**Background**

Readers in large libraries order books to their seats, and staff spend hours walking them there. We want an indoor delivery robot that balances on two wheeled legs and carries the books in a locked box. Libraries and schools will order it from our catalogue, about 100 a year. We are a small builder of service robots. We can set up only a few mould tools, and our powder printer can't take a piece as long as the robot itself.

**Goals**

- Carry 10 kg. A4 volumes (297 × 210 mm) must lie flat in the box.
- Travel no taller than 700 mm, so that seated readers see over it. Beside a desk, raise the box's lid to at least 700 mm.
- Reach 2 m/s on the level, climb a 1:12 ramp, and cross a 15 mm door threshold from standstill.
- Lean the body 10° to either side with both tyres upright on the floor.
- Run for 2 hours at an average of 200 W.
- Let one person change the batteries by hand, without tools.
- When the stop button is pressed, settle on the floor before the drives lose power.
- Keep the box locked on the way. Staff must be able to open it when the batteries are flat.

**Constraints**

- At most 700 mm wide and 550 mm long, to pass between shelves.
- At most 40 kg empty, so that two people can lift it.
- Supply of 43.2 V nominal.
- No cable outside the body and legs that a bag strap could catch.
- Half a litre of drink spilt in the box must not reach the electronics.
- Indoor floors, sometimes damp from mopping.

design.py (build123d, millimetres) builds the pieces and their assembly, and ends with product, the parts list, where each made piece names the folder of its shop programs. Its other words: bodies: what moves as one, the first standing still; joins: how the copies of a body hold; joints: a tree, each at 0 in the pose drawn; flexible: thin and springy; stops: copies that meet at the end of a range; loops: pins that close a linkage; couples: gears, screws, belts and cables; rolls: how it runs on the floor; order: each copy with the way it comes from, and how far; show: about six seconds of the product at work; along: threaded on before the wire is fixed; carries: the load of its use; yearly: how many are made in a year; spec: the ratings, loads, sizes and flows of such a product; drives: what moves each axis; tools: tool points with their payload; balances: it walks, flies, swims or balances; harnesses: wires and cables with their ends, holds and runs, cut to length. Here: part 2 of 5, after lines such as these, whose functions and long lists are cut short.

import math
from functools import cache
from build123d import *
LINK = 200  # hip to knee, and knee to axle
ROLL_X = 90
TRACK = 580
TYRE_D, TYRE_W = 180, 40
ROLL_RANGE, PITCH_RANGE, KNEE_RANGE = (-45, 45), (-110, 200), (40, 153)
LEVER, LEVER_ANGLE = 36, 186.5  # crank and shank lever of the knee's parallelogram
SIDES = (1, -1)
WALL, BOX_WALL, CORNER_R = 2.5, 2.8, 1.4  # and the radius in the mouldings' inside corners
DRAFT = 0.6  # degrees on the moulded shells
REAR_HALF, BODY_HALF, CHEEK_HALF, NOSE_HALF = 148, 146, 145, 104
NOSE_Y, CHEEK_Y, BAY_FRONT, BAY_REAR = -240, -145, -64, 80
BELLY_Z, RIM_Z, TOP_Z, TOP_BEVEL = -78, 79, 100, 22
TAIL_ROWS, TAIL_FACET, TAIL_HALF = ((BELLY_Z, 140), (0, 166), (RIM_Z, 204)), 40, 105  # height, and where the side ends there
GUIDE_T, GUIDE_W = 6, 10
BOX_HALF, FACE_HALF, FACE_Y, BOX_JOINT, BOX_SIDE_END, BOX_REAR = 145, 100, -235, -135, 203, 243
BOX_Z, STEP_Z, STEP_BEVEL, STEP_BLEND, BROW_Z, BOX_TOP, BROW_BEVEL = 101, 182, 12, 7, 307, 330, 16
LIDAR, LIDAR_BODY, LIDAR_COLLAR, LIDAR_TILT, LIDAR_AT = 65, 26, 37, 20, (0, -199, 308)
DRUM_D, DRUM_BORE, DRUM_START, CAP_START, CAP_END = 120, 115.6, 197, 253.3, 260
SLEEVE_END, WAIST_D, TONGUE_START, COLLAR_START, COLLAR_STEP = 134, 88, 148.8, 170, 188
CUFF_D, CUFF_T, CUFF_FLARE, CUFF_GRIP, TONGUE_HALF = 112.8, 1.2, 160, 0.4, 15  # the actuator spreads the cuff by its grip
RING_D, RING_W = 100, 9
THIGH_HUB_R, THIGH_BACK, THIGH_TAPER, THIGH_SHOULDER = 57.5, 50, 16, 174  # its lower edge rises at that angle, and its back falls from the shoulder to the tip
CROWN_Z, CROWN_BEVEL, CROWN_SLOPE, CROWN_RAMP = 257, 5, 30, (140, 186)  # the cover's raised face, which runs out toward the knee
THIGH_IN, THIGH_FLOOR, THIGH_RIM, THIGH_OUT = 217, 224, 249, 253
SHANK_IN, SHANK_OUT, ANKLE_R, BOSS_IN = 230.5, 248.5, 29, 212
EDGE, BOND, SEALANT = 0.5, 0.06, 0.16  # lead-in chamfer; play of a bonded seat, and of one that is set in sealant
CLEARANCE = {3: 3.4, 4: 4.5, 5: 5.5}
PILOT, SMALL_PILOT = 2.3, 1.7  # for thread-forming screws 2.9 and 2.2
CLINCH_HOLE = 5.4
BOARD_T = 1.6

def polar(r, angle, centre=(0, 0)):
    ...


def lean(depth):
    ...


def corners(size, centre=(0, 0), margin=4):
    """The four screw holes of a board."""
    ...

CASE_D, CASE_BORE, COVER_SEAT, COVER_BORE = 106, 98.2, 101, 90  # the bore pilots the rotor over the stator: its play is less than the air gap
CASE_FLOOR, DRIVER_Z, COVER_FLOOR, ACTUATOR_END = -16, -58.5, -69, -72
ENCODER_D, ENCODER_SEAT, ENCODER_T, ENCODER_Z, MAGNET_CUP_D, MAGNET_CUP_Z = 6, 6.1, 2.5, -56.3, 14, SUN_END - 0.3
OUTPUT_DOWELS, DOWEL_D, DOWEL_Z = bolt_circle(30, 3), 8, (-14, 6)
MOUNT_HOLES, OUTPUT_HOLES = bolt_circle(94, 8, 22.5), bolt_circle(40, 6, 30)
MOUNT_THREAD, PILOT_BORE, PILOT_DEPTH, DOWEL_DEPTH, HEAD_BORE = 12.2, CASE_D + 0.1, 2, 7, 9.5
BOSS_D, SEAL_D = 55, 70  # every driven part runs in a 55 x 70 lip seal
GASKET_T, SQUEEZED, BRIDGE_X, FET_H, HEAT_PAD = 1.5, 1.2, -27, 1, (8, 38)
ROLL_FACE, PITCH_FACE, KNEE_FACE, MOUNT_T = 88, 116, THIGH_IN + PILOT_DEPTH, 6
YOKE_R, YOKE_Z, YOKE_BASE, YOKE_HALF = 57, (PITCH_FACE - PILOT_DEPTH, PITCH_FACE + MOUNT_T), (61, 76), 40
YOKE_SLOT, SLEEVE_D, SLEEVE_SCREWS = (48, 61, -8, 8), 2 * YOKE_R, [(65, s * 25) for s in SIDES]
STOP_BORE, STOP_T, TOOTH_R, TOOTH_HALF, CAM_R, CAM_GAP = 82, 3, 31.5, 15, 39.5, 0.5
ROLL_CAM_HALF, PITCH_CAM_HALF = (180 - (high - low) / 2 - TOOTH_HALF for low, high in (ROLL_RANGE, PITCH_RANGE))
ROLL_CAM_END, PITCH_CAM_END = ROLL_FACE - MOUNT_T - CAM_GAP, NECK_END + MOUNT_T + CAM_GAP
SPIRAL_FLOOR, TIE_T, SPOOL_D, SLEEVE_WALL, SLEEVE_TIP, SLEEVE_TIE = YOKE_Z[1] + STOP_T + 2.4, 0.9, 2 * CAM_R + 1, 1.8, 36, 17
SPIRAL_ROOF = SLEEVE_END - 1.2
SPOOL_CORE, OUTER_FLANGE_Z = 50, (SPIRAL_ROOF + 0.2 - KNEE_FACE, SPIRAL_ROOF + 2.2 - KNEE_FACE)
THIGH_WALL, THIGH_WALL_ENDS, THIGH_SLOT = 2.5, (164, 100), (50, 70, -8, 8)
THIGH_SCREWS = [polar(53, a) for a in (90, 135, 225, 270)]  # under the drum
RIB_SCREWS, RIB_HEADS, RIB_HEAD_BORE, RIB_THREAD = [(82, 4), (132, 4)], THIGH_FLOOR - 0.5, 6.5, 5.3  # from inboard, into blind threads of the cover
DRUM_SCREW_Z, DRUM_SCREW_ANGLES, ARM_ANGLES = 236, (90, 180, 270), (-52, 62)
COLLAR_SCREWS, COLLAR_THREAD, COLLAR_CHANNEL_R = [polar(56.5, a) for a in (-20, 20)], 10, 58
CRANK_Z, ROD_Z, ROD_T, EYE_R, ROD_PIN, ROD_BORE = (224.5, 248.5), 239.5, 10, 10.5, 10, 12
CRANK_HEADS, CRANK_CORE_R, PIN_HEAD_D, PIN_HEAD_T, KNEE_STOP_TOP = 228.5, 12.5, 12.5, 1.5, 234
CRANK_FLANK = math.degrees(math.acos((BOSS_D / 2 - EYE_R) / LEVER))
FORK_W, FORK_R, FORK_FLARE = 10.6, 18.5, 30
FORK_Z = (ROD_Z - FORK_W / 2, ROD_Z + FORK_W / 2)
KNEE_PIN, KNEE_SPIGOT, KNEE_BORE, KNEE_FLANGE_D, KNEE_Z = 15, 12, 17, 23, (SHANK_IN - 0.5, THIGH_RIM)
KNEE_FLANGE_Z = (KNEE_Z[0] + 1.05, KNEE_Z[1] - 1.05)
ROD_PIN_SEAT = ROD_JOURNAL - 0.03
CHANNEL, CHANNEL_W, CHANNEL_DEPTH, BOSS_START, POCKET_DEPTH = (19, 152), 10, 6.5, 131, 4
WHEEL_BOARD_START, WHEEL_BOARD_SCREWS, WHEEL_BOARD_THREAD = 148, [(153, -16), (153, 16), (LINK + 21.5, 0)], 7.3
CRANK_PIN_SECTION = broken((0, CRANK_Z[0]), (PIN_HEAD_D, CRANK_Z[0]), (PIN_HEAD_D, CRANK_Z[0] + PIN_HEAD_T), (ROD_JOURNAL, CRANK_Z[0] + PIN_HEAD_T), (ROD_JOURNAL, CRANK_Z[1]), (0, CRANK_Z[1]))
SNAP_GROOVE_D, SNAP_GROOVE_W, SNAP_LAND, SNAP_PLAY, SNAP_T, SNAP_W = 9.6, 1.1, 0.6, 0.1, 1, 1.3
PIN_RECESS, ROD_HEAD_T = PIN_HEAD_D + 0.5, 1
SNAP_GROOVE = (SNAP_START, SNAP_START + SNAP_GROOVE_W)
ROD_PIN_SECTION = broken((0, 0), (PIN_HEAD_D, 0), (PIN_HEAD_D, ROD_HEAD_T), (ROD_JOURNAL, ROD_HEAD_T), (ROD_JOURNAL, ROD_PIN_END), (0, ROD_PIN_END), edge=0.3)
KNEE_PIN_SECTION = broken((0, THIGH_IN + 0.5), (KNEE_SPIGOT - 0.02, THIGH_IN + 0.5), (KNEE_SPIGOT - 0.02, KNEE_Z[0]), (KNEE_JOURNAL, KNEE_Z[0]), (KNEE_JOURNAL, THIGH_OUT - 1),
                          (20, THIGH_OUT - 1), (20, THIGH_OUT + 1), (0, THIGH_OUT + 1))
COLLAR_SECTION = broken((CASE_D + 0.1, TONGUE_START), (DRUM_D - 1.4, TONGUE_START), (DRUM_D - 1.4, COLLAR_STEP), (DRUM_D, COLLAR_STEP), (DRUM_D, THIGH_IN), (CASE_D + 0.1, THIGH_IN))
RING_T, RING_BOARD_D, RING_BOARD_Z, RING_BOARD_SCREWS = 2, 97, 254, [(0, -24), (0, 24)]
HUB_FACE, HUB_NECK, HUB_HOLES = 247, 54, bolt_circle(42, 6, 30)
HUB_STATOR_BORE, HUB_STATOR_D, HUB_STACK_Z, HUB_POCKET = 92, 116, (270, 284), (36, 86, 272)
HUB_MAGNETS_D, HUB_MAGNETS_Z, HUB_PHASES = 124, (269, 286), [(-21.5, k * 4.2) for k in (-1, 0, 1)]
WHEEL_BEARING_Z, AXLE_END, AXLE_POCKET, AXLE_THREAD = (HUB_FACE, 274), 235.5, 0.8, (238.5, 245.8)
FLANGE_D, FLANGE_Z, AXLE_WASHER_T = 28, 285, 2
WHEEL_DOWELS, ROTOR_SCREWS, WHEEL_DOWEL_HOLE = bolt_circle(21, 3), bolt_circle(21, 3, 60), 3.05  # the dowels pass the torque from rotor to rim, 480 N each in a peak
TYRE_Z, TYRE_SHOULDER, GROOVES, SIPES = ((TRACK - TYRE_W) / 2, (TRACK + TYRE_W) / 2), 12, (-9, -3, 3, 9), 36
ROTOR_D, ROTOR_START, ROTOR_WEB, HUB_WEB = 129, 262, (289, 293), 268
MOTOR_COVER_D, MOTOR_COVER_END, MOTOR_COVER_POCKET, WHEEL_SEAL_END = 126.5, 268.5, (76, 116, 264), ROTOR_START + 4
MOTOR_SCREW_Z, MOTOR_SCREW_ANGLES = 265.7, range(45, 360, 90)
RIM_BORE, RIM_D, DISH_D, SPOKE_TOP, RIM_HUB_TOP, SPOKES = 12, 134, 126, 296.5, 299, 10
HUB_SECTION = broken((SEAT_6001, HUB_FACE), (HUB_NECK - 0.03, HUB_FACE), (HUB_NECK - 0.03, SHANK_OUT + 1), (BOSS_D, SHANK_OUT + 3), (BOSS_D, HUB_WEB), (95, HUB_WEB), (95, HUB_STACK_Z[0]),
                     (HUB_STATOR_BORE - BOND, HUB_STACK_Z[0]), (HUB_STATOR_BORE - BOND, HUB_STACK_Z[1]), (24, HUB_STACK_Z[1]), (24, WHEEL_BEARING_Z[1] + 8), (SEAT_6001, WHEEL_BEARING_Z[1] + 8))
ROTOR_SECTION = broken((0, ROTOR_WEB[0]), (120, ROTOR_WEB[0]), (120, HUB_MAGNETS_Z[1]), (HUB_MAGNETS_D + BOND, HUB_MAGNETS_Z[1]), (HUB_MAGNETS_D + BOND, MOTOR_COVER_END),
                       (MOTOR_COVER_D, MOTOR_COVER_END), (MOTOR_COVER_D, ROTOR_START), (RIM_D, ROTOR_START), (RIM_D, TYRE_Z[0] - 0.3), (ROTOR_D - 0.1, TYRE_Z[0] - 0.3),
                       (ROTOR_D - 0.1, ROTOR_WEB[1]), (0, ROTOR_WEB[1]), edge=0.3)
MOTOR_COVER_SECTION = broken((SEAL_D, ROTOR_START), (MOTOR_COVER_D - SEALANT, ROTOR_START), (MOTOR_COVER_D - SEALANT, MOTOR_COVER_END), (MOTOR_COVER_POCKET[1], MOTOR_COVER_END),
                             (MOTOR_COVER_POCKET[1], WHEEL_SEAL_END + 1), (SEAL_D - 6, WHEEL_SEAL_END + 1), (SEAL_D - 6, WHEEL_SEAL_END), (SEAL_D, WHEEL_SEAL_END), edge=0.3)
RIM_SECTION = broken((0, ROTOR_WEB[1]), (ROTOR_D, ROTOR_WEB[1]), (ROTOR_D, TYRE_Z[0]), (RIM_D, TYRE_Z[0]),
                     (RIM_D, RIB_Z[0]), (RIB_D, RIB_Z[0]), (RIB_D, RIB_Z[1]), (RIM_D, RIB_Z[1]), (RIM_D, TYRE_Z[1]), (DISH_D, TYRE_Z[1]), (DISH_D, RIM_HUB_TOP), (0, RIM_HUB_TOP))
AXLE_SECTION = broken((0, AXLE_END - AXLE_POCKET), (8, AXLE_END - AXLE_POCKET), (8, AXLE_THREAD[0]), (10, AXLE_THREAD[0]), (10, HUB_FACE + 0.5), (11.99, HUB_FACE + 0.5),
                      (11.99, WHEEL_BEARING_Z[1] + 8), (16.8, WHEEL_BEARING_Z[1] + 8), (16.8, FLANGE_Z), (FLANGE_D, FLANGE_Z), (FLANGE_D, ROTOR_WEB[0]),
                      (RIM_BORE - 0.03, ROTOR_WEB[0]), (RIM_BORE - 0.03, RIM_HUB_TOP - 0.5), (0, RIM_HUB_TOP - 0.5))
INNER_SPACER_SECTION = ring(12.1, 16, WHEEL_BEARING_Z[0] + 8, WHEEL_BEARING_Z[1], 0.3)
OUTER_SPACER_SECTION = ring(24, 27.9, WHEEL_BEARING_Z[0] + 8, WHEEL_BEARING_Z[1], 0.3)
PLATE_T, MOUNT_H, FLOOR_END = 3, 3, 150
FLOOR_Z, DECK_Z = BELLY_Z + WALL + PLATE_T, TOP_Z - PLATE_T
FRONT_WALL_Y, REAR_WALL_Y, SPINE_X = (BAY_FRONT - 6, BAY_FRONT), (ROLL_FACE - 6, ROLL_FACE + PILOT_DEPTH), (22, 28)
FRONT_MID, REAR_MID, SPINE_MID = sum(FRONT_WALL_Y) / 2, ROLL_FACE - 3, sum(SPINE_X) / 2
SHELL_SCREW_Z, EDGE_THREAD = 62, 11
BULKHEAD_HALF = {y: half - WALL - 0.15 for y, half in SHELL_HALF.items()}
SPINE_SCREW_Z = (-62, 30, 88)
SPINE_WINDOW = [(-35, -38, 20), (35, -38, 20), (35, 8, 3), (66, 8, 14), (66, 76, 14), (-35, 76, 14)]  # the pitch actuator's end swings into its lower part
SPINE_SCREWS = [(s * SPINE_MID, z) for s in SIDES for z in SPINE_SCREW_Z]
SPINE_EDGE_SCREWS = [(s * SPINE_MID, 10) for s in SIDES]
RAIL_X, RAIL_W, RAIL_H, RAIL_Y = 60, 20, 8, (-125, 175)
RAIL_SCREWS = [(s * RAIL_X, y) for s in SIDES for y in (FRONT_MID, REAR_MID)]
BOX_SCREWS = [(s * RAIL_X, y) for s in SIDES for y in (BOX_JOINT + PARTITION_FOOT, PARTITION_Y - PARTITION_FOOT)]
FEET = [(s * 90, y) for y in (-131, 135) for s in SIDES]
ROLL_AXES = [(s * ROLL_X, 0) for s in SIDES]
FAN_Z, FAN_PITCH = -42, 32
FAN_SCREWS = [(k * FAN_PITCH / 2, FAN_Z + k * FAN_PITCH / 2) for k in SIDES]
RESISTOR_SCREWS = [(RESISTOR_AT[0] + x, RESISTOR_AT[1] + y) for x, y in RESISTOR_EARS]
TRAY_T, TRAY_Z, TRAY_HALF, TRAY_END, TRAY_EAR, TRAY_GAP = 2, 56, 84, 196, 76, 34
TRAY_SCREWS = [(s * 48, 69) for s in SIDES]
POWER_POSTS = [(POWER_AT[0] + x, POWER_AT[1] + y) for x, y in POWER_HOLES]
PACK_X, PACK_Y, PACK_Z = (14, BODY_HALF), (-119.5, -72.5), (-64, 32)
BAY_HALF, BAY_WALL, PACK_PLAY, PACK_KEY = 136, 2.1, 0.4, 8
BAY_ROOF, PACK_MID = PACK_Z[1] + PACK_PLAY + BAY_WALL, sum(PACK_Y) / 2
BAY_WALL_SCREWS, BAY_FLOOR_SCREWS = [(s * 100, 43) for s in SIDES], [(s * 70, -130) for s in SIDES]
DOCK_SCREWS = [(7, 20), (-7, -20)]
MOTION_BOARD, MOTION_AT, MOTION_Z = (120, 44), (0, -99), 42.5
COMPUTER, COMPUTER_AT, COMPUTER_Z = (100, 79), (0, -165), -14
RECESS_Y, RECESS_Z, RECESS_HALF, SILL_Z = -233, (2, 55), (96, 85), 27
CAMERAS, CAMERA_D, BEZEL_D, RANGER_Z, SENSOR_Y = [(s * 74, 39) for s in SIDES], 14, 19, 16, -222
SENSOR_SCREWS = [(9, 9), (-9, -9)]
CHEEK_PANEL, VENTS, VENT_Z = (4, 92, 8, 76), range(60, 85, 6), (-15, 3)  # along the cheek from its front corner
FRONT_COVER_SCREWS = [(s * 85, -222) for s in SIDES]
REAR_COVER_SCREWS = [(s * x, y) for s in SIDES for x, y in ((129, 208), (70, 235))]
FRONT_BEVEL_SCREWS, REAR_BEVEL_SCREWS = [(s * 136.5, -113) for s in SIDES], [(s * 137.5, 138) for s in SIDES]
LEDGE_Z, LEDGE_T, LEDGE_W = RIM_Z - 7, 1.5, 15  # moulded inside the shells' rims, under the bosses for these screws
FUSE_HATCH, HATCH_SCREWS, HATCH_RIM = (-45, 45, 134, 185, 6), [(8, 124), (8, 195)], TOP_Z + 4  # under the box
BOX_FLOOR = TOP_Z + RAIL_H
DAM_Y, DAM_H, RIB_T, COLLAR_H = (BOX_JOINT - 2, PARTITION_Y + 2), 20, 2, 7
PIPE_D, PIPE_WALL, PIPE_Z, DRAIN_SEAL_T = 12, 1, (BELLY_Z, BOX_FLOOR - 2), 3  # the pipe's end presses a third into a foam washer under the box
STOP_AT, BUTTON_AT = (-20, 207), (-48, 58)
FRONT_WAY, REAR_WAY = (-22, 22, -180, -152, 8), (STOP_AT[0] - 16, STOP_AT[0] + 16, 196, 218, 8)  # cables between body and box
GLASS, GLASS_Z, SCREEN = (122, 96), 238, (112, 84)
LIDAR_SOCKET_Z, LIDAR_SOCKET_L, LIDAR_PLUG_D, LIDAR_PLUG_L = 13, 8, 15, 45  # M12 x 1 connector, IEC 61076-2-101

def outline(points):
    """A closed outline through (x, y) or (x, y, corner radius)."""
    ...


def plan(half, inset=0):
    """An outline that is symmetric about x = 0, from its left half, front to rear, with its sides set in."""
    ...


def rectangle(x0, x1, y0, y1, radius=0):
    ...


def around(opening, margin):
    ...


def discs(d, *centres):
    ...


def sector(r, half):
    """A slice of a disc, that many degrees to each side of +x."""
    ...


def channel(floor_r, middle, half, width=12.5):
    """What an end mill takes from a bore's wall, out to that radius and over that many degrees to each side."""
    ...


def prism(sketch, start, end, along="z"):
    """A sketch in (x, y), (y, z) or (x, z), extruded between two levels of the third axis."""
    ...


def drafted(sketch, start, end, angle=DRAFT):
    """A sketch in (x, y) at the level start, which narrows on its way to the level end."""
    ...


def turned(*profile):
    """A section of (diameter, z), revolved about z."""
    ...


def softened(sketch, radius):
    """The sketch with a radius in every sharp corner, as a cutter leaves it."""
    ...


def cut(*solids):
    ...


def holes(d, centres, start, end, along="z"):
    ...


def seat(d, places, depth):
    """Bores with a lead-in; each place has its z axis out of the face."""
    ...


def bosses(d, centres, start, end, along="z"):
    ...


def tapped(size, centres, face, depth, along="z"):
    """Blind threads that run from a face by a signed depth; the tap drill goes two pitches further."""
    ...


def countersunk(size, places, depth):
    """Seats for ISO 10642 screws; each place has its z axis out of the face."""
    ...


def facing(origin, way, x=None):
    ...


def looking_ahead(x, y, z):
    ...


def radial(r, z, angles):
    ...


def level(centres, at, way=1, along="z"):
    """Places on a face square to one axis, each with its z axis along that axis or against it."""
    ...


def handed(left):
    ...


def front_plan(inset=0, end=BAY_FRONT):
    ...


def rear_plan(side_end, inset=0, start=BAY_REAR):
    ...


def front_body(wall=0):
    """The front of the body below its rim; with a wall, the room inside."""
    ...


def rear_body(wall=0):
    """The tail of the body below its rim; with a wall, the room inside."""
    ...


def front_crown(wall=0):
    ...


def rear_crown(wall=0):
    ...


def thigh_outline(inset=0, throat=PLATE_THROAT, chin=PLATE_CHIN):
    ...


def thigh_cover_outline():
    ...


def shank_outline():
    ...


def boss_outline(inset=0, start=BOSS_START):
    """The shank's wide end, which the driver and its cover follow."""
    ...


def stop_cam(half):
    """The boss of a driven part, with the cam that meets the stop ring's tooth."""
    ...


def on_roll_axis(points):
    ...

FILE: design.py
def make_hip_carrier():
    with BuildPart() as carrier:
        with BuildSketch(Plane.XY.offset(YOKE_Z[0])):
            Circle(YOKE_R)
            add(outline([polar(YOKE_R, -76), (YOKE_BASE[1], -YOKE_HALF), (YOKE_BASE[1], YOKE_HALF), polar(YOKE_R, 76)]))
        extrude(amount=YOKE_Z[1] - YOKE_Z[0])
        low = ROLL_X - BOSS_D / 2 - 1.5
        add(prism(outline([(-YOKE_HALF, low, 20), (YOKE_HALF, low, 20), (YOKE_HALF, YOKE_Z[0]), (-YOKE_HALF, YOKE_Z[0])]), *YOKE_BASE, "x"))
        bosses(BOSS_D, [(0, ROLL_X)], YOKE_BASE[1], ROLL_FACE, "x")
        chamfer(carrier.faces().sort_by(Axis.X)[-1].edges(), EDGE)
        add(prism(Pos(0, ROLL_X) * Rot(0, 0, 90) * stop_cam(ROLL_CAM_HALF) & rectangle(-YOKE_R, YOKE_R, 0, YOKE_Z[1]), YOKE_BASE[1], ROLL_CAM_END, "x"))
        seat(PILOT_BORE, level([(0, 0)], YOKE_Z[0], -1), PILOT_DEPTH)
        seat(SEAL_D, level([(0, 0)], YOKE_Z[1]), 8)
        cut(prism(rectangle(*YOKE_SLOT, 3.5), *YOKE_Z))
        holes(CLEARANCE[4], MOUNT_HOLES, *YOKE_Z)
        tapped(3, SLEEVE_SCREWS, YOKE_Z[1], -7)
        holes(CLEARANCE[5], on_roll_axis(OUTPUT_HOLES), YOKE_BASE[0], ROLL_FACE, "x")
        holes(DOWEL_D + 0.03, on_roll_axis(OUTPUT_DOWELS), YOKE_BASE[0], ROLL_FACE, "x")
    return carrier.part


def sleeve_outline(inset=0):
    r, tip = SLEEVE_D / 2 - inset, SLEEVE_TIP
    with BuildSketch(mode=Mode.PRIVATE) as sketch:
        Circle(r)
        add(outline([polar(r, -tip), (r / math.cos(math.radians(tip)), 0, 14 - inset), polar(r, tip)]))
    return sketch.sketch


def sleeve_tie(side):
    """On the floor, at the inside of the sleeve's straight wall: x points out through the wall."""
    return Rot(0, 0, -side * SLEEVE_TIP) * Pos(SLEEVE_D / 2 - SLEEVE_WALL, side * SLEEVE_TIE, SPIRAL_FLOOR)


def make_hip_sleeve():
    """The inner drum and the waist of the hip: the chamber in which the leg's cable winds round the coupling."""
    end = KNEE_FACE + ACTUATOR_END - 0.5
    with BuildPart() as sleeve:
        add(prism(sleeve_outline(), YOKE_Z[1], SLEEVE_END))
        fillet(sleeve.faces().sort_by(Axis.Z)[-1].edges(), 1.5)
        add(turned((0, SLEEVE_END), (CASE_D, SLEEVE_END), (WAIST_D, SLEEVE_END + 5, 4), (WAIST_D, end), (0, end)))
        add(prism(rectangle(40, SLEEVE_SCREWS[0][0] + 4.5, -29.5, 29.5, 4.5), YOKE_Z[1], YOKE_Z[1] + 3))
        cut(prism(sleeve_outline(SLEEVE_WALL), SPIRAL_FLOOR, SPIRAL_ROOF))
        holes(SPOOL_D + 1.4, [(0, 0)], SPIRAL_ROOF, end)
        holes(WAIST_D - 2 * SLEEVE_WALL, [(0, 0)], KNEE_FACE + OUTER_FLANGE_Z[1], end)
        holes(CASE_D + 0.6, [(0, 0)], YOKE_Z[1], YOKE_Z[1] + STOP_T)  # the stop ring centres it
        cut(turned((0, YOKE_Z[1]), (SPOOL_D + 1.4, YOKE_Z[1]), (SPOOL_D + 1.4, SPIRAL_FLOOR - TIE_T), (SPOOL_D + 12, SPIRAL_FLOOR), (0, SPIRAL_FLOOR)))  # it ramps down to the flange
        cut(prism(rectangle(CASE_D / 2 - 1, *YOKE_SLOT[1:], 3.5), YOKE_Z[1], SPIRAL_FLOOR))
        for side in SIDES:  # two slots leave a bar for the tie
            cut(*(sleeve_tie(side) * prism(rectangle(-6, 3, -1.8, 1.8), z, z + 1.4) for z in (-TIE_T, SPIRAL_ROOF - SPIRAL_FLOOR - 1.4)))
        holes(CLEARANCE[3], SLEEVE_SCREWS, YOKE_Z[1], SLEEVE_END)
    return sleeve.part


def make_hip_cuff():
    """An open band that springs onto the knee actuator over the coupling's screws, and leads from the drum down to the waist. The collar's tongue fills its gap."""
    start, end, grip, wide = KNEE_FACE + ACTUATOR_END - 0.1, COLLAR_START - 0.2, CASE_D - 2 * CUFF_GRIP, DRUM_D - 1.4
    bore, lip = CUFF_D - 2 * CUFF_T, CASE_D - 5
    with BuildPart() as cuff:
        add(turned((lip, start - CUFF_T), (CUFF_D, start - CUFF_T, 4), (CUFF_D, CUFF_FLARE, 12), (wide, end), (grip, end), (grip, end - CUFF_T),
                   (wide - 2.8 * CUFF_T, end - CUFF_T), (bore, CUFF_FLARE, 12), (bore, start, 2), (lip, start)))
        cut(prism(sector(DRUM_D, TONGUE_HALF + 0.3), start - CUFF_T, end))
    return cuff.part


def knee_stop(reach):
    """The lug that the crank's flank meets when the knee is folded; its mirror image stops the stretched knee."""
    normal = LEVER_ANGLE - KNEE_RANGE[1] - CRANK_FLANK
    near, far = (polar(along, normal + 90, polar(BOSS_D / 2, normal)) for along in (25.5, 29.7))
    return outline([(near[0], -8), (reach, -8), (reach, far[1] - (reach - far[0]) / 3), far, near])


def thigh_pocket(stops=False):
    """The room for crank, rod and cable; it runs out at the knee."""
    upper, lower = THIGH_WALL_ENDS
    with BuildSketch(mode=Mode.PRIVATE) as pocket:
        add(thigh_outline(THIGH_WALL))
        add(outline([(lower, -60), (LINK + 60, -60), (LINK + 60, 70), (upper, 70), (upper, 0), (lower, 0)]))
        for a in (*DRUM_SCREW_ANGLES, 135, 225):
            add(Rot(0, 0, a) * outline([(60, -11), (60, 11), (49, 2.5, 4), (49, -2.5, 4)]), mode=Mode.SUBTRACT)
        add(outline([(52, -46), (58, -28.5, 4), (lower, -17.5, 4), (lower, -46)]), mode=Mode.SUBTRACT)
        if stops:
            add([knee_stop(THIGH_SLOT[0] - 1), knee_stop(60).mirror(Plane.YZ)], mode=Mode.SUBTRACT)
        wall = [v for v in pocket.vertices() if abs(math.hypot(v.X, v.Y) - THIGH_HUB_R + THIGH_WALL) < 0.01 and v.X < 12]
        fillet([*wall, pocket.vertices().sort_by_distance((55, -37.5, 0))[0]], 3.5)
        add(rectangle(77, 137, -0.5, 8.5, 4.4), mode=Mode.SUBTRACT)  # rib
    return pocket.sketch


@cache
def make_left_thigh():
    with BuildPart() as thigh:
        add(prism(thigh_outline(), THIGH_IN, THIGH_RIM))
        cut(prism(thigh_pocket(), KNEE_STOP_TOP, THIGH_RIM), prism(thigh_pocket(stops=True), THIGH_FLOOR, KNEE_STOP_TOP))
        bosses(26, [(LINK, 0)], THIGH_FLOOR, KNEE_Z[0])
        holes(KNEE_SPIGOT, [(LINK, 0)], THIGH_IN, THIGH_RIM)
        seat(PILOT_BORE, level([(0, 0)], THIGH_IN, -1), PILOT_DEPTH)
        seat(SEAL_D, level([(0, 0)], THIGH_FLOOR), 7)
        cut(prism(rectangle(*THIGH_SLOT, 3.5), THIGH_IN, THIGH_FLOOR))  # cable slot
        countersunk(4, level(MOUNT_HOLES, THIGH_FLOOR), 7)
        holes(CLEARANCE[3], COLLAR_SCREWS, THIGH_IN, THIGH_FLOOR)
        tapped(3, THIGH_SCREWS, THIGH_RIM, -7.5)
        holes(CLEARANCE[3], RIB_SCREWS, THIGH_IN, THIGH_RIM)
        holes(RIB_HEAD_BORE, RIB_SCREWS, THIGH_IN, RIB_HEADS)
        cut(*(place * prism(discs(3), -10, 1) for place in radial(THIGH_HUB_R, DRUM_SCREW_Z, DRUM_SCREW_ANGLES)))
    return thigh.part


def make_right_thigh():
    return handed(make_left_thigh())


def make_cable_bush():
    """Lines the thigh's cable slot."""
    x0, x1, y0, y1 = THIGH_SLOT
    slot = lambda inset: rectangle(x0 + inset, x1 - inset, y0 + inset, y1 - inset, 3.5 - inset)
    with BuildPart() as bush:
        add(prism(slot(0.1) - slot(1.1), THIGH_IN, THIGH_FLOOR))
        holes(CASE_D + 0.6, [(0, 0)], THIGH_IN, KNEE_FACE + 0.3)
    return bush.part


@cache
def make_left_thigh_cover():
    edge, (top, foot) = CROWN_Z - CROWN_BEVEL, CROWN_RAMP
    with BuildPart() as cover:
        add(prism(thigh_cover_outline(), THIGH_RIM, edge))
        add(drafted(thigh_cover_outline(), edge, CROWN_Z, 90 - CROWN_SLOPE))
        cut(prism(outline([(top, CROWN_Z), (foot, THIGH_OUT), (LINK + 40, THIGH_OUT), (LINK + 40, CROWN_Z + 1), (top, CROWN_Z + 1)]), -60, 60, "y"))
        holes(DRUM_D + 0.8, [(0, 0)], THIGH_OUT, CROWN_Z)
        holes(76, [(0, 0)], THIGH_RIM, THIGH_OUT)
        holes(KNEE_PIN, [(LINK, 0)], THIGH_RIM, THIGH_OUT)
        holes(20.5, [(LINK, 0)], THIGH_OUT - 1, THIGH_OUT)
        countersunk(3, level(THIGH_SCREWS, THIGH_OUT), 5)
        tapped(3, RIB_SCREWS, THIGH_RIM, RIB_THREAD)
    return cover.part


def make_right_thigh_cover():
    return handed(make_left_thigh_cover())


def make_crank():
    with BuildPart() as crank:
        bosses(BOSS_D, [(0, 0)], KNEE_FACE, CRANK_Z[1])
        chamfer(crank.faces().sort_by(Axis.Z)[0].edges(), EDGE)
        with BuildSketch(Plane.XY.offset(CRANK_Z[0])):
            add(outline([polar(BOSS_D / 2, -CRANK_FLANK), polar(EYE_R, -CRANK_FLANK, (LEVER, 0)), polar(EYE_R, CRANK_FLANK, (LEVER, 0)), polar(BOSS_D / 2, CRANK_FLANK)]))
            add(discs(2 * EYE_R, (LEVER, 0)))
        extrude(amount=CRANK_Z[1] - CRANK_Z[0])
        cut(prism(Rot(0, 0, 180) * fork_slot(CRANK_CORE_R), *FORK_Z))  # a cheek on each side of the rod carries the pin
        holes(ROD_PIN_SEAT, [(LEVER, 0)], *CRANK_Z)
        holes(PIN_RECESS, [(LEVER, 0)], CRANK_Z[0], CRANK_Z[0] + PIN_HEAD_T)
        holes(DOWEL_D + 0.03, OUTPUT_DOWELS, KNEE_FACE, KNEE_FACE + DOWEL_DEPTH)
        holes(CLEARANCE[5], OUTPUT_HOLES, KNEE_FACE, CRANK_HEADS)
        holes(HEAD_BORE, OUTPUT_HOLES, CRANK_HEADS, CRANK_Z[1])
    return crank.part


def make_knee_rod():
    with BuildPart() as rod:
        with BuildSketch() as shape:
            add(outline([(0, -7), (LINK - 50, 0, 200), (LINK, 0), (LINK, EYE_R), (0, EYE_R)]))  # set off to pass the knee's boss when folded
            add(discs(2 * EYE_R, (0, 0), (LINK, 0)))
            fillet([shape.vertices().sort_by_distance(p)[0] for p in ((8, -6.6, 0), (LINK - EYE_R, 0, 0))], 5.5)
        extrude(amount=ROD_T / 2, both=True)
        holes(ROD_BORE, [(0, 0), (LINK, 0)], -ROD_T, ROD_T)
    return rod.part


def make_crank_pin():
    with BuildPart() as pin:
        add(turned(*CRANK_PIN_SECTION))
    return pin.part


def make_rod_pin():
    with BuildPart() as pin:
        add(turned(*ROD_PIN_SECTION))
        cut(prism(discs(PIN_HEAD_D) - discs(SNAP_GROOVE_D), *SNAP_GROOVE))
    return pin.part


def make_knee_pin():
    with BuildPart() as pin:
        add(turned(*KNEE_PIN_SECTION))
        tapped(6, [(0, 0)], THIGH_IN + 0.5, 13)
    return pin.part


def fork_slot(core_r):
    """The slot for the rod, in a lever that points to -x."""
    near = [polar(core_r, side * (90 + FORK_FLARE)) for side in SIDES]
    return rectangle(-60, 30, -40, 40) - discs(2 * core_r) - outline([*near, polar(60, -FORK_FLARE, near[1]), polar(60, FORK_FLARE, near[0])])


def driver_pocket():
    with BuildSketch(mode=Mode.PRIVATE) as pocket:
        add(outline([(158, -20.5, 3.5), (LINK + 8, -24, 6), (LINK + 17.5, -14, 6), (LINK + 17.5, 14, 6), (LINK + 8, 24, 6), (158, 20.5, 3.5)]))
    return pocket.sketch


def cable_channel():
    (start, end), half = CHANNEL, CHANNEL_W / 2
    return outline([(start, -half, 3.4), (end, -half, 3.4), (end, half, 3.4), (58, half, 20), (start, 17, 3.4)])


def at_ankle(points):
    return [(LINK + x, y) for x, y in points]


@cache
def make_left_shank():
    with BuildPart() as shank:
        add(prism(shank_outline(), SHANK_IN, SHANK_OUT))
        cut(prism(fork_slot(FORK_R), *FORK_Z))
        holes(ROD_PIN_SEAT, [polar(LEVER, LEVER_ANGLE)], SHANK_IN, SHANK_OUT)
        holes(KNEE_BORE, [(0, 0)], SHANK_IN, SHANK_OUT)
        for face, floor, side in zip((SHANK_IN, SHANK_OUT), KNEE_FLANGE_Z, (-1, 1)):
            holes(KNEE_FLANGE_D + 1, [(0, 0)], face, floor)
            seat(KNEE_BORE, level([(0, 0)], floor, side), 2)
            holes(PIN_RECESS, [polar(LEVER, LEVER_ANGLE)], face, face - side * ROD_HEAD_T)
        holes(24, [(LINK, 0)], SHANK_IN, SHANK_OUT)
        seat(HUB_NECK, level([(LINK, 0)], SHANK_OUT), SHANK_OUT - HUB_FACE)
        cut(prism(outline([(26, -12, 5.5), (60, -9, 50), (114, -9, 20), (132, -16, 8), (166, -18, 5.5), (166, 18, 5.5), (90, 11.5, 100), (26, 14, 5.5)]), SHANK_OUT - 8, SHANK_OUT))
        cut(prism(driver_pocket(), SHANK_IN, SHANK_IN + POCKET_DEPTH))
        cut(prism(cable_channel(), SHANK_IN, SHANK_IN + CHANNEL_DEPTH))
        holes(CLEARANCE[4], at_ankle(HUB_HOLES), SHANK_IN, SHANK_OUT)
        holes(8, at_ankle(HUB_HOLES), SHANK_IN, HUB_FACE - 8)
        holes(3, at_ankle(HUB_PHASES), SHANK_IN, SHANK_OUT)
        tapped(3, WHEEL_BOARD_SCREWS, SHANK_IN, WHEEL_BOARD_THREAD)
    return shank.part


def make_right_shank():
    return handed(make_left_shank())

def make_shank_cover():
    with BuildPart() as cover:
        add(prism(boss_outline(), BOSS_IN + 3, SHANK_IN))
        chamfer(cover.faces().sort_by(Axis.Z)[0].edges(), 1.5)
        add(Pos(LINK, 0) * turned((0, BOSS_IN), (2 * ANKLE_R - 8, BOSS_IN), (2 * ANKLE_R - 3.2, BOSS_IN + 3), (0, BOSS_IN + 3)))
        add(prism(rectangle(56, BOSS_START + 1, -8, 8), SHANK_IN - 2, SHANK_IN))  # tongue over the cable channel
        cut(prism(boss_outline(2, BOSS_START + 2), BOSS_IN + 5, SHANK_IN))
        holes(44, [(LINK, 0)], BOSS_IN + 2, SHANK_IN)
        bosses(7, WHEEL_BOARD_SCREWS, BOSS_IN + 3, SHANK_IN - BOARD_T)
        bosses(9, WHEEL_BOARD_SCREWS, BOSS_IN + 3, BOSS_IN + 9)
        holes(CLEARANCE[3], WHEEL_BOARD_SCREWS, BOSS_IN, SHANK_IN)
        holes(6.2, WHEEL_BOARD_SCREWS, BOSS_IN, BOSS_IN + 5)
    return cover.part


def arm_sector(margin=0):
    low, high = ARM_ANGLES
    return outline([(0, 0), polar(150, low + margin), (150, 0), polar(150, high - margin)])


@cache
def make_left_hip_drum():
    with BuildPart() as drum:
        add(turned((DRUM_BORE, DRUM_START + 0.3), (DRUM_D - 1.6, DRUM_START + 0.3), (DRUM_D, DRUM_START + 1.1), (DRUM_D, CAP_START), (DRUM_D - 1.6, CAP_START + 0.8), (DRUM_D, CAP_START + 1.6),
                   (DRUM_D, CAP_END, 3.5), (0, CAP_END), (0, RING_BOARD_Z + 1), (60, RING_BOARD_Z + 1), (60, CAP_END - 3.2), (RING_BOARD_D + 1, CAP_END - 3.2), (RING_BOARD_D + 1, CAP_START), (DRUM_BORE, CAP_START)))
        cut(prism(discs(RING_D + 0.4) - discs(RING_D - 2 * RING_W - 0.4), CAP_END - RING_T, CAP_END))
        with BuildSketch(Plane.XY.offset(CAP_START)):  # light passes between six webs
            add(discs(RING_D - 4) - discs(RING_D - 2 * RING_W + 4))
            with PolarLocations(RING_D / 2, 6):
                Rectangle(30, 4, mode=Mode.SUBTRACT)
        extrude(amount=CAP_END - CAP_START, mode=Mode.SUBTRACT)
        cut(prism(arm_sector(), DRUM_START, CAP_START))
        holes(3, RING_BOARD_SCREWS, RING_BOARD_Z, CAP_END - 1)  # for M2 inserts
        countersunk(3, radial(DRUM_D / 2 - 0.1, DRUM_SCREW_Z, DRUM_SCREW_ANGLES), 4)
    return drum.part


def make_right_hip_drum():
    return handed(make_left_hip_drum())


@cache
def make_left_hip_collar():
    """It slides onto the knee actuator with heat-conducting paste, and gives the motor's heat to the air and the thigh."""
    with BuildPart() as collar:
        add(turned(*COLLAR_SECTION))
        cut(prism(discs(DRUM_D + 2) - arm_sector(0.3), DRUM_START, THIGH_IN))
        cut(prism(discs(DRUM_D + 2) - sector(DRUM_D, TONGUE_HALF), TONGUE_START, COLLAR_START))  # a tongue covers the cable's outlet
        cut(prism(channel(COLLAR_CHANNEL_R, 0, 3), TONGUE_START, THIGH_IN))
        tapped(3, COLLAR_SCREWS, THIGH_IN, -COLLAR_THREAD)
    return collar.part


def make_right_hip_collar():
    return handed(make_left_hip_collar())


def make_light_ring():
    with BuildPart() as lens:
        add(prism(discs(RING_D) - discs(RING_D - 2 * RING_W), 0, RING_T))
    return lens.part


# ---------------------------------------------------------------- Wheel
def make_stator_hub():
    with BuildPart() as hub:
        add(turned(*HUB_SECTION))
        cut(prism(discs(HUB_POCKET[1]) - discs(HUB_POCKET[0]), HUB_POCKET[2], HUB_STACK_Z[1]))
        tapped(4, HUB_HOLES, HUB_FACE, 10)
        holes(3, HUB_PHASES, HUB_FACE, HUB_POCKET[2])
    return hub.part


def motor_screw_places():
    return radial(RIM_D / 2 - 0.1, MOTOR_SCREW_Z, MOTOR_SCREW_ANGLES)


def make_hub_rotor():
    """It is screwed to the axle first, which enters its bearing 19 mm before the magnets reach the stator."""
    with BuildPart() as rotor:
        add(turned(*ROTOR_SECTION))
        holes(RIM_BORE, [(0, 0)], *ROTOR_WEB)
        holes(WHEEL_DOWEL_HOLE, WHEEL_DOWELS, *ROTOR_WEB)
        countersunk(3, level(ROTOR_SCREWS, ROTOR_WEB[1]) + motor_screw_places(), 5)
    return rotor.part


def make_motor_cover():
    """Its spigot is set in sealant."""
    with BuildPart() as cover:
        add(turned(*MOTOR_COVER_SECTION))
        cut(prism(discs(MOTOR_COVER_POCKET[1]) - discs(MOTOR_COVER_POCKET[0]), MOTOR_COVER_POCKET[2], MOTOR_COVER_END))
        cut(*(place * prism(discs(3), -10, 0) for place in motor_screw_places()))
    return cover.part


def make_wheel_rim():
    with BuildPart() as rim:
        add(turned(*RIM_SECTION))
        holes(RIM_BORE, [(0, 0)], ROTOR_WEB[1], RIM_HUB_TOP)
        holes(WHEEL_DOWEL_HOLE, WHEEL_DOWELS, ROTOR_WEB[1], RIM_HUB_TOP)
        cut(prism(discs(DISH_D) - discs(30), SPOKE_TOP, RIM_HUB_TOP))
        gap = softened((discs(DISH_D - 6) - discs(42)) & outline([(6, 0), polar(90, -180 / SPOKES, (6, 0)), polar(90, 180 / SPOKES, (6, 0))]), 3.3)
        with BuildSketch(Plane.XY.offset(ROTOR_WEB[1])):
            with PolarLocations(0, SPOKES):
                add(gap)
        extrude(amount=SPOKE_TOP - ROTOR_WEB[1], mode=Mode.SUBTRACT)
    return rim.part


def make_tyre():
    with BuildPart() as tyre:
        add(turned((RIM_D, -TYRE_W / 2), (TYRE_D, -TYRE_W / 2, TYRE_SHOULDER), (TYRE_D, TYRE_W / 2, TYRE_SHOULDER), (RIM_D, TYRE_W / 2)))
        cut(Pos(0, 0, -TRACK / 2) * turned(*RIM_SECTION))
        cut(*(turned((TYRE_D - 4, z - 1), (TYRE_D + 2, z - 1), (TYRE_D + 2, z + 1), (TYRE_D - 4, z + 1)) for z in GROOVES))
        for side in SIDES:
            with BuildSketch(Plane.XY.offset(side * 13)):
                with PolarLocations(TYRE_D / 2, SIPES, 180 / SIPES):
                    Rectangle(11, 1.6)
            extrude(amount=side * 8, mode=Mode.SUBTRACT)
    return tyre.part


def make_axle():
    with BuildPart() as axle:
        add(turned(*AXLE_SECTION))
        holes(ENCODER_SEAT, [(0, 0)], AXLE_END - AXLE_POCKET, AXLE_END)
        tapped(6, [(0, 0)], RIM_HUB_TOP - 0.5, -13)  # one screw frees the wheel
        holes(2.97, WHEEL_DOWELS, FLANGE_Z, ROTOR_WEB[0])
        holes(3, ROTOR_SCREWS, FLANGE_Z, ROTOR_WEB[0])
    return axle.part


def make_inner_spacer():
    with BuildPart() as spacer:
        add(turned(*INNER_SPACER_SECTION))
    return spacer.part


def make_outer_spacer():
    with BuildPart() as spacer:
        add(turned(*OUTER_SPACER_SECTION))
    return spacer.part


# ---------------------------------------------------------------- Frame
def bulkhead_outline(half, waist=0):
    side = [(half - waist, FLOOR_Z + 8), *([(half - waist, 40, 12), (half, 50, 12)] if waist else [])]
    return plan([(half - 10 - waist, FLOOR_Z), *side, (half, RIM_Z - 3), (half - 23, DECK_Z)])


def bulkhead_holes(y, middle):
    holes(CLEARANCE[4], SPINE_SCREWS, *y, "y")
    tapped(4, [(s * RAIL_X, middle) for s in SIDES], DECK_Z, -EDGE_THREAD)
    tapped(4, [(s * RAIL_X, middle) for s in SIDES], FLOOR_Z, EDGE_THREAD)
    for side in SIDES:
        tapped(4, [(middle, SHELL_SCREW_Z)], side * BULKHEAD_HALF[middle], -side * EDGE_THREAD, "x")


def front_bulkhead_blank():
    return bulkhead_outline(BULKHEAD_HALF[FRONT_MID]) - rectangle(-18, 18, -55, 84, 8)


def make_front_bulkhead():
    with BuildPart() as bulkhead:
        add(prism(front_bulkhead_blank(), *FRONT_WALL_Y, "y"))
        bulkhead_holes(FRONT_WALL_Y, FRONT_MID)
        countersunk(4, level(SPINE_SCREWS, FRONT_WALL_Y[0], -1, "y"), 6)
        holes(4, BAY_WALL_SCREWS, *FRONT_WALL_Y, "y")
    return bulkhead.part


def roll_mount_holes():
    return [(s * ROLL_X + x, z) for s in SIDES for x, z in MOUNT_HOLES]


def rear_bulkhead_blank():
    return bulkhead_outline(BULKHEAD_HALF[REAR_MID], 4.5) - rectangle(-19, 19, -8, 90, 8) - discs(38, (0, FAN_Z))


def make_rear_bulkhead():
    with BuildPart() as bulkhead:
        add(prism(rear_bulkhead_blank(), *REAR_WALL_Y, "y"))
        seat(PILOT_BORE, level(ROLL_AXES, REAR_WALL_Y[1], 1, "y"), PILOT_DEPTH)
        seat(SEAL_D, level(ROLL_AXES, REAR_WALL_Y[0], -1, "y"), 8)
        holes(CLEARANCE[4], roll_mount_holes(), *REAR_WALL_Y, "y")
        bulkhead_holes(REAR_WALL_Y, REAR_MID)
        holes(4, TRAY_SCREWS, *REAR_WALL_Y, "y")
        holes(3, FAN_SCREWS, *REAR_WALL_Y, "y")
    return bulkhead.part


def spine_blank():
    return rectangle(FRONT_WALL_Y[1], REAR_WALL_Y[0], FLOOR_Z, DECK_Z) - outline(SPINE_WINDOW)


def make_spine_wall():
    with BuildPart() as wall:
        add(prism(spine_blank(), SPINE_X[0] - SPINE_MID, SPINE_X[1] - SPINE_MID, "x"))
        tapped(4, [(0, z) for z in SPINE_SCREW_Z], FRONT_WALL_Y[1], EDGE_THREAD + 0.5, "y")
        tapped(4, [(0, z) for z in SPINE_SCREW_Z], REAR_WALL_Y[0], -EDGE_THREAD - 0.5, "y")
        tapped(4, [(0, SPINE_EDGE_SCREWS[0][1])], DECK_Z, -EDGE_THREAD)
        tapped(4, [(0, SPINE_EDGE_SCREWS[0][1])], FLOOR_Z, EDGE_THREAD)
    return wall.part


def floor_blank():
    waist, front, rear = SPINE_X[1] + 4, FRONT_MID + 7, REAR_MID - 7
    return plan([(112, -141, 8), (112, BAY_FRONT), (RAIL_X + 14, BAY_FRONT), (RAIL_X + 8, front), (waist, front, 5), (waist, rear, 5), (RAIL_X + 8, rear), (RAIL_X + 14, BAY_REAR), (112, BAY_REAR), (112, FLOOR_END, 8)]) - discs(PIPE_D + 0.2)


def make_floor_plate():
    with BuildPart() as plate:
        add(prism(floor_blank(), FLOOR_Z - PLATE_T, FLOOR_Z))
        countersunk(4, level(RAIL_SCREWS + SPINE_EDGE_SCREWS + BAY_FLOOR_SCREWS, FLOOR_Z - PLATE_T, -1), 4)
        countersunk(3, level(RESISTOR_SCREWS, FLOOR_Z - PLATE_T, -1), 4)
        holes(CLINCH_HOLE, FEET, FLOOR_Z - PLATE_T, FLOOR_Z)
    return plate.part


def deck_outline(play=0):
    return rectangle(-90 - play, 90 + play, FRONT_WALL_Y[0] - 5 - play, REAR_WALL_Y[1] + 3 + play, 5)


def make_deck():
    with BuildPart() as deck:
        add(prism(deck_outline(), DECK_Z, TOP_Z))
        holes(CLEARANCE[4], RAIL_SCREWS + SPINE_EDGE_SCREWS, DECK_Z, TOP_Z)
        holes(PIPE_D + 0.5, [(0, 0)], DECK_Z, TOP_Z)
    return deck.part


def make_drain_pipe():
    with BuildPart() as pipe:
        add(prism(discs(PIPE_D) - discs(PIPE_D - 2 * PIPE_WALL), *PIPE_Z))
    return pipe.part


def make_top_rail():
    with BuildPart() as rail:
        add(prism(rectangle(-RAIL_W / 2, RAIL_W / 2, *RAIL_Y), 0, RAIL_H))
        countersunk(4, level([(0, y) for _, y in RAIL_SCREWS[:2]], RAIL_H), RAIL_H)
        holes(5, [(0, y) for _, y in BOX_SCREWS[:2]], 0, RAIL_H)
    return rail.part


def tray_openings():
    return rectangle(-TRAY_GAP, TRAY_GAP, REAR_WALL_Y[1] - 40, REAR_WALL_Y[1] + 28, 5) + discs(4.2, *POWER_POSTS)


def make_power_tray():
    y = REAR_WALL_Y[1]
    with BuildPart() as tray:
        add(prism(outline([(y, TRAY_Z, 2 * TRAY_T), (TRAY_END, TRAY_Z), (TRAY_END, TRAY_Z + TRAY_T), (y + TRAY_T, TRAY_Z + TRAY_T, TRAY_T), (y + TRAY_T, TRAY_EAR), (y, TRAY_EAR)]), -TRAY_HALF, TRAY_HALF, "x"))
        cut(prism(tray_openings(), TRAY_Z, TRAY_EAR))
        holes(CLEARANCE[4], TRAY_SCREWS, y, y + TRAY_T, "y")
    return tray.part


def pack_outline(grow=0):
    """The bevelled lower corners keep out a pack that is upside down."""
    half, (low, high) = PACK_Y[1] - PACK_MID, PACK_Z
    return Pos(PACK_MID, 0) * plan([(half - PACK_KEY, low), (half, low + PACK_KEY), (half, high, 4 + grow)], -grow)


def make_battery_bay():
    front, back, shelf = PACK_Y[0] - PACK_PLAY - BAY_WALL, FRONT_WALL_Y[0], COMPUTER_Z - 7
    with BuildPart() as bay:
        add(prism(rectangle(front, back, PACK_Z[0] - PACK_PLAY - BAY_WALL, BAY_ROOF), -BAY_HALF, BAY_HALF, "x"))
        for x, z in BAY_WALL_SCREWS:
            add(prism(rectangle(x - 10, x + 10, BAY_ROOF - 4, z + 7, 3), back - 4, back, "y"))
        for x, y in BAY_FLOOR_SCREWS:
            add(prism(outline([(y - 7, FLOOR_Z), (back, FLOOR_Z), (back, PACK_Z[0]), (front, FLOOR_Z + 10), (y - 7, FLOOR_Z + 10)]), x - 8, x + 8, "x"))
        reach = COMPUTER_AT[1] - COMPUTER[1] / 2
        add(prism(rectangle(-52, 52, reach, front + 1) - rectangle(-36, 36, reach + 12, front - 12, 6), shelf - WALL, shelf))  # shelf for the computer
        for side in SIDES:
            add(prism(outline([(reach, shelf - 1), (reach, shelf - 4), (front + 1, shelf - 36), (front + 1, shelf - 1)]), side * 50.5 - 1.5, side * 50.5 + 1.5, "x"))
        bosses(7, corners(COMPUTER, COMPUTER_AT), shelf, COMPUTER_Z)
        bosses(7, corners(MOTION_BOARD, MOTION_AT), BAY_ROOF, MOTION_Z)
        cut(*(prism(pack_outline(PACK_PLAY), *x, "x") for x in ((4, BAY_HALF), (-BAY_HALF, -4))))
        for y in (PACK_MID - 11, PACK_MID + 11):  # runners hold the packs up to their catches
            add(prism(plan([(BAY_HALF, PACK_Z[0] - 1), (BAY_HALF - 6, PACK_Z[0])]), y - 2, y + 2, "y"))
        cut(prism(rectangle(-18, 18, -16, 24, 4), back - 10, back, "y"))  # the docks' leads leave here
        cut(*(prism(rectangle(s * 122, s * 129.6, PACK_MID - 9, PACK_MID + 9), PACK_Z[1], BAY_ROOF) for s in SIDES))  # the packs' latches catch here
        holes(CLEARANCE[4], BAY_WALL_SCREWS, back - 4, back, "y")
        holes(5, BAY_FLOOR_SCREWS, FLOOR_Z, FLOOR_Z + 8)  # for M4 inserts
        holes(PILOT, corners(COMPUTER, COMPUTER_AT), shelf - WALL, COMPUTER_Z)
        holes(PILOT, corners(MOTION_BOARD, MOTION_AT), PACK_Z[1] + 1.5, MOTION_Z)
        holes(PILOT, [(PACK_MID + s * y, z) for s in SIDES for y, z in DOCK_SCREWS], -4, 4, "x")
    return bay.part


# ---------------------------------------------------------------- Body shells
def cheek(side):
    """On the slanted side of the nose: x runs back from the front corner, z points out, and y is up on the left."""
    along = Vector(side * (CHEEK_HALF - NOSE_HALF), CHEEK_Y - NOSE_Y).normalized()
    return facing((side * NOSE_HALF, NOSE_Y, 0), (side * along.Y, -side * along.X, 0), along)


def cheek_middle(side):
    return cheek(side) * Pos(sum(CHEEK_PANEL[:2]) / 2, side * sum(CHEEK_PANEL[2:]) / 2, -1)


def panel(size, radius, play=0):
    return rectangle(-size[0] / 2 - play, size[0] / 2 + play, -size[1] / 2 - play, size[1] / 2 + play, radius)


def cheek_outline(play=0):
    return panel((CHEEK_PANEL[1] - CHEEK_PANEL[0], CHEEK_PANEL[3] - CHEEK_PANEL[2]), 2, play)


def sill():
    """On the slope under the cameras: y runs up it from its front edge, z points out."""
    return facing((0, NOSE_Y, RECESS_Z[0]), (0, RECESS_Z[0] - SILL_Z, RECESS_Y - NOSE_Y), (1, 0, 0))


def sill_outline(play=0):
    return plan([(RECESS_HALF[0] - 2, 1.5, 1.5), (RECESS_HALF[0] - 7, 25, 1.5)], -play)


def tail(x, z):
    """On the upper rear face at that place; z points out."""
    (z0, y0), (z1, y1) = ((z, end - lean(RIM_Z - z)) for z, end in TAIL_ROWS[1:])
    return facing((x, y0 + TAIL_FACET + (y1 - y0) * (z - z0) / (z1 - z0), z), (0, z1 - z0, y0 - y1), (1, 0, 0))


def sensor_screws():
    return [(x + dx, z + dz) for x, z in (*CAMERAS, (0, RANGER_Z)) for dx, dz in SENSOR_SCREWS]


def recess(wall=0):
    """The hollow for the cameras; with a wall, the shell behind it."""
    (low, high), (wide, narrow), mouth = RECESS_Z, RECESS_HALF, NOSE_Y - 1 + wall
    side = outline([(mouth, low - 2 * wall - 1), (NOSE_Y + wall - 0.28, low - 2 * wall - 1), (RECESS_Y + wall, SILL_Z - 2 * wall), (RECESS_Y + wall, high + 9), (mouth, high + 9)])
    return looking_ahead(0, mouth, 0) * drafted(plan([(wide, low, 2 + wall), (narrow, high, 6 + wall)], -wall), 0, -12, 2) & prism(side, -BODY_HALF, BODY_HALF, "x")


def ledge(shape, screws, start, way, body):
    """A shelf inside a shell's rim with a boss under each screw. It thickens from its open end at start, the way that the core goes in."""
    inside = body(WALL - 0.05)  # the fillets at its root run into the wall
    over = inside.split(Plane.XY.offset(LEDGE_Z))
    under = inside.split(Plane(Pos(0, start, LEDGE_Z - LEDGE_T) * Rot(-way * DRAFT, 0, 0)), Keep.BOTTOM)
    roots = lambda face: face.edges().sort_by(Axis.Y, reverse=way < 0)[1:]
    rooms = [room.fillet(LEDGE_T / 2, roots(room.faces().sort_by(Axis.Z)[k])) for room, k in ((over, 0), (under, -1))]
    for face in (shape & rectangle(-150, 150, start, start + way * 130)).faces():
        add((prism(face, LEDGE_Z - 6, LEDGE_Z + 2) & body(1.5)) - rooms)
    add([drafted(discs(6.6, p), LEDGE_Z, RIM_Z) for p in screws])
    holes(PILOT, screws, LEDGE_Z - 0.6, RIM_Z)


def front_moulding():
    with BuildPart(mode=Mode.PRIVATE) as shell:
        add(front_body())
        cut(front_body(WALL))
        add(recess(WALL))
        fillet([e for e in shell.edges(Select.NEW) if e.center().Y < NOSE_Y + WALL + 0.1], CORNER_R - 0.2)
        add([looking_ahead(x, NOSE_Y + 2, z) * drafted(discs(4.8), 0, NOSE_Y + 2 - SENSOR_Y) for x, z in sensor_screws()])
        hollow = recess()
        hollow = hollow.fillet(CORNER_R - 0.2, [e for e in hollow.faces().sort_by(Axis.Y)[-1].edges() if e.center().Z > SILL_Z + 1])
        cut(hollow, sill() * drafted(sill_outline(0.9), 0.3, -1.5, 18))
        add([looking_ahead(x, RECESS_Y, z) * drafted(discs(BEZEL_D), 0, 1, 40) for x, z in CAMERAS])
        holes(CAMERA_D + 0.6, CAMERAS, NOSE_Y, SENSOR_Y, "y")
        holes(7, [(0, RANGER_Z)], NOSE_Y, SENSOR_Y, "y")
        holes(SMALL_PILOT, sensor_screws(), SENSOR_Y - 8, SENSOR_Y, "y")
        for x, y in FRONT_COVER_SCREWS:  # lugs for the cover, cored from above
            add(looking_ahead(x, NOSE_Y + 2, RIM_Z) * drafted(panel((7, 20), 3), 0, NOSE_Y - 1.5 - y) & front_body())
            cut(drafted(rectangle(x - 1.8, x + 1.8, NOSE_Y + 2.6, y - 3, 1), RIM_Z, RIM_Z - 8, 1))
        holes(PILOT, FRONT_COVER_SCREWS, RIM_Z - 8.5, RIM_Z)
        ledge(front_plan() - plan([(BODY_HALF - LEDGE_W + lean(NOSE_Y), NOSE_Y), (BODY_HALF - LEDGE_W, 0)]), FRONT_BEVEL_SCREWS, FRONT_BEVEL_SCREWS[0][1] + 7, -1, front_body)
        for side in SIDES:
            cut(cheek_middle(side) * drafted(cheek_outline(1.1), 1.6, 0, 26))
        vents = [(cheek(1) * Pos(x, 0)).position.Y for x in VENTS]
        cut(*(prism(rectangle(y - 1.4, y + 1.4, *VENT_Z, 1), -150, 150, "x") for y in vents))
        cut(prism(pack_outline(0.6) + rectangle(PACK_MID - 9, PACK_MID + 9, 0, PACK_Z[1] + 1.6), -150, 150, "x"))
        cut(prism(rectangle(FRONT_MID - 2.25, BAY_FRONT + 5, SHELL_SCREW_Z - 2.25, SHELL_SCREW_Z + 2.25, 2.2), -150, 150, "x"))
    return shell.part


def make_front_shell():
    with BuildPart() as shell:
        add(front_moulding())
        holes(CLEARANCE[4], FEET[:2], BELLY_Z - 1, FLOOR_Z)
    return shell.part


def rear_moulding():
    with BuildPart(mode=Mode.PRIVATE) as shell:
        add(rear_body())
        cut(rear_body(WALL))
        rim = rear_plan(TAIL_ROWS[-1][1]) - rear_plan(TAIL_ROWS[-1][1], LEDGE_W, BAY_REAR - 1) - plan([(64, 220), (64 - lean(40), 260)])
        ledge(rim, REAR_COVER_SCREWS + REAR_BEVEL_SCREWS, REAR_BEVEL_SCREWS[0][1] - 7, 1, rear_body)
        cut(*(prism(rectangle(x - 1.5, x + 1.5, -60, -20, 1), 170, 220, "y") for x in range(-36, 37, 6)))  # air outlet
    return shell.part


def make_rear_shell():
    with BuildPart() as shell:
        add(rear_moulding())
        cut(tail(*BUTTON_AT) * prism(discs(16.4), -5, 1))  # power button
        holes(CLEARANCE[4], [(REAR_MID, SHELL_SCREW_Z)], -150, 150, "x")
        holes(CLEARANCE[4], FEET[2:], BELLY_Z - 1, FLOOR_Z)
    return shell.part


def crown_fixings(screws, crown):
    add(prism(discs(9.5, *screws), RIM_Z, TOP_Z) & crown)
    holes(CLEARANCE[3], screws, RIM_Z, TOP_Z)
    holes(6.2, screws, RIM_Z + WALL, TOP_Z)
    cut(prism(deck_outline(0.4), DECK_Z - 1, TOP_Z))


def cable_way(opening):
    add(prism(around(opening, RIB_T), TOP_Z - 1, TOP_Z + COLLAR_H))
    cut(prism(rectangle(*opening), DECK_Z - 1, BOX_FLOOR))


def behind_guide(inset):
    """The room behind the light guide, with corners that the LED strip can follow."""
    return plan([(NOSE_HALF, NOSE_Y, 15 - inset), (CHEEK_HALF, CHEEK_Y, 30 - inset), (BODY_HALF, BAY_FRONT)], GUIDE_W + inset)


def guide_reach(play=0):
    return rectangle(-160, 160, NOSE_Y - 5, CHEEK_Y + 12 + play)


def guide_outline(play=0):
    return (front_plan(-play) - behind_guide(play)) & guide_reach(play)


def make_front_cover():
    with BuildPart() as cover:
        add(front_crown())
        cut(front_crown(WALL))
        crown_fixings(FRONT_COVER_SCREWS + FRONT_BEVEL_SCREWS, front_crown(1))
        cut(prism(guide_outline(0.3), RIM_Z, RIM_Z + GUIDE_T))
        cable_way(FRONT_WAY)  # cables to the box
    return cover.part


def make_rear_cover():
    with BuildPart() as cover:
        add(rear_crown())
        cut(rear_crown(WALL))
        skirt = outline([(BAY_REAR, TOP_Z), (BAY_REAR, RIM_Z + 4), (BAY_REAR + 0.7, RIM_Z + 1), (REAR_WALL_Y[0] - 0.3, RIM_Z + 1), (REAR_WALL_Y[0] - 0.3, TOP_Z)])
        add([prism(skirt, *x, "x") & rear_crown() for x in ((76, REAR_HALF), (-REAR_HALF, -76))])  # it turns down over the bulkhead, toward the hips
        crown_fixings(REAR_COVER_SCREWS + REAR_BEVEL_SCREWS, rear_crown(1))
        cable_way(REAR_WAY)  # stop button's lead
        add(prism(around(FUSE_HATCH, RIB_T), TOP_Z - 1, HATCH_RIM))
        cut(prism(rectangle(*FUSE_HATCH), DECK_Z - 1, HATCH_RIM))
        bosses(7, HATCH_SCREWS, TOP_Z - 9, TOP_Z - 1)
        holes(PILOT, HATCH_SCREWS, TOP_Z - 8, TOP_Z)
    return cover.part


def make_fuse_lid():
    """Its ears stop on the cover when the gasket is squeezed by a fifth."""
    under = HATCH_RIM + SQUEEZED
    with BuildPart() as lid:
        add(prism(around(FUSE_HATCH, RIB_T + 2), TOP_Z, under + 2))
        (x, front), (_, rear) = HATCH_SCREWS
        add(prism(rectangle(x - 6, x + 6, front - 5, rear + 5, 4), TOP_Z, TOP_Z + WALL))
        cut(prism(around(FUSE_HATCH, RIB_T + 0.5), TOP_Z, under))
        holes(CLEARANCE[3], HATCH_SCREWS, TOP_Z, TOP_Z + WALL)
    return lid.part


def make_hatch_gasket():
    with BuildPart() as gasket:
        add(prism(around(FUSE_HATCH, RIB_T) - around(FUSE_HATCH, -1.5), 0, GASKET_T))
    return gasket.part


def make_light_guide():
    with BuildPart() as guide:
        add(prism(guide_outline(), 0, GUIDE_T))
    return guide.part


def make_sensor_window():
    with BuildPart() as window:
        add(prism(sill_outline() - discs(5, (0, RANGER_Z - 1.5)), 0, 1.5))
    return window.part


def make_cheek_window():
    with BuildPart() as window:
        add(prism(cheek_outline(), 0, 1))
    return window.part


# ---------------------------------------------------------------- Cargo box
LIDAR_PLACE = Location(LIDAR_AT, (LIDAR_TILT, 0, 0))
LIDAR_SOCKET = facing((0, LIDAR / 2, LIDAR_SOCKET_Z), (0, 1, 0), (1, 0, 0))
BOX_FACE = looking_ahead(0, FACE_Y + lean(BROW_Z - GLASS_Z), GLASS_Z) * Rot(DRAFT, 0, 0)
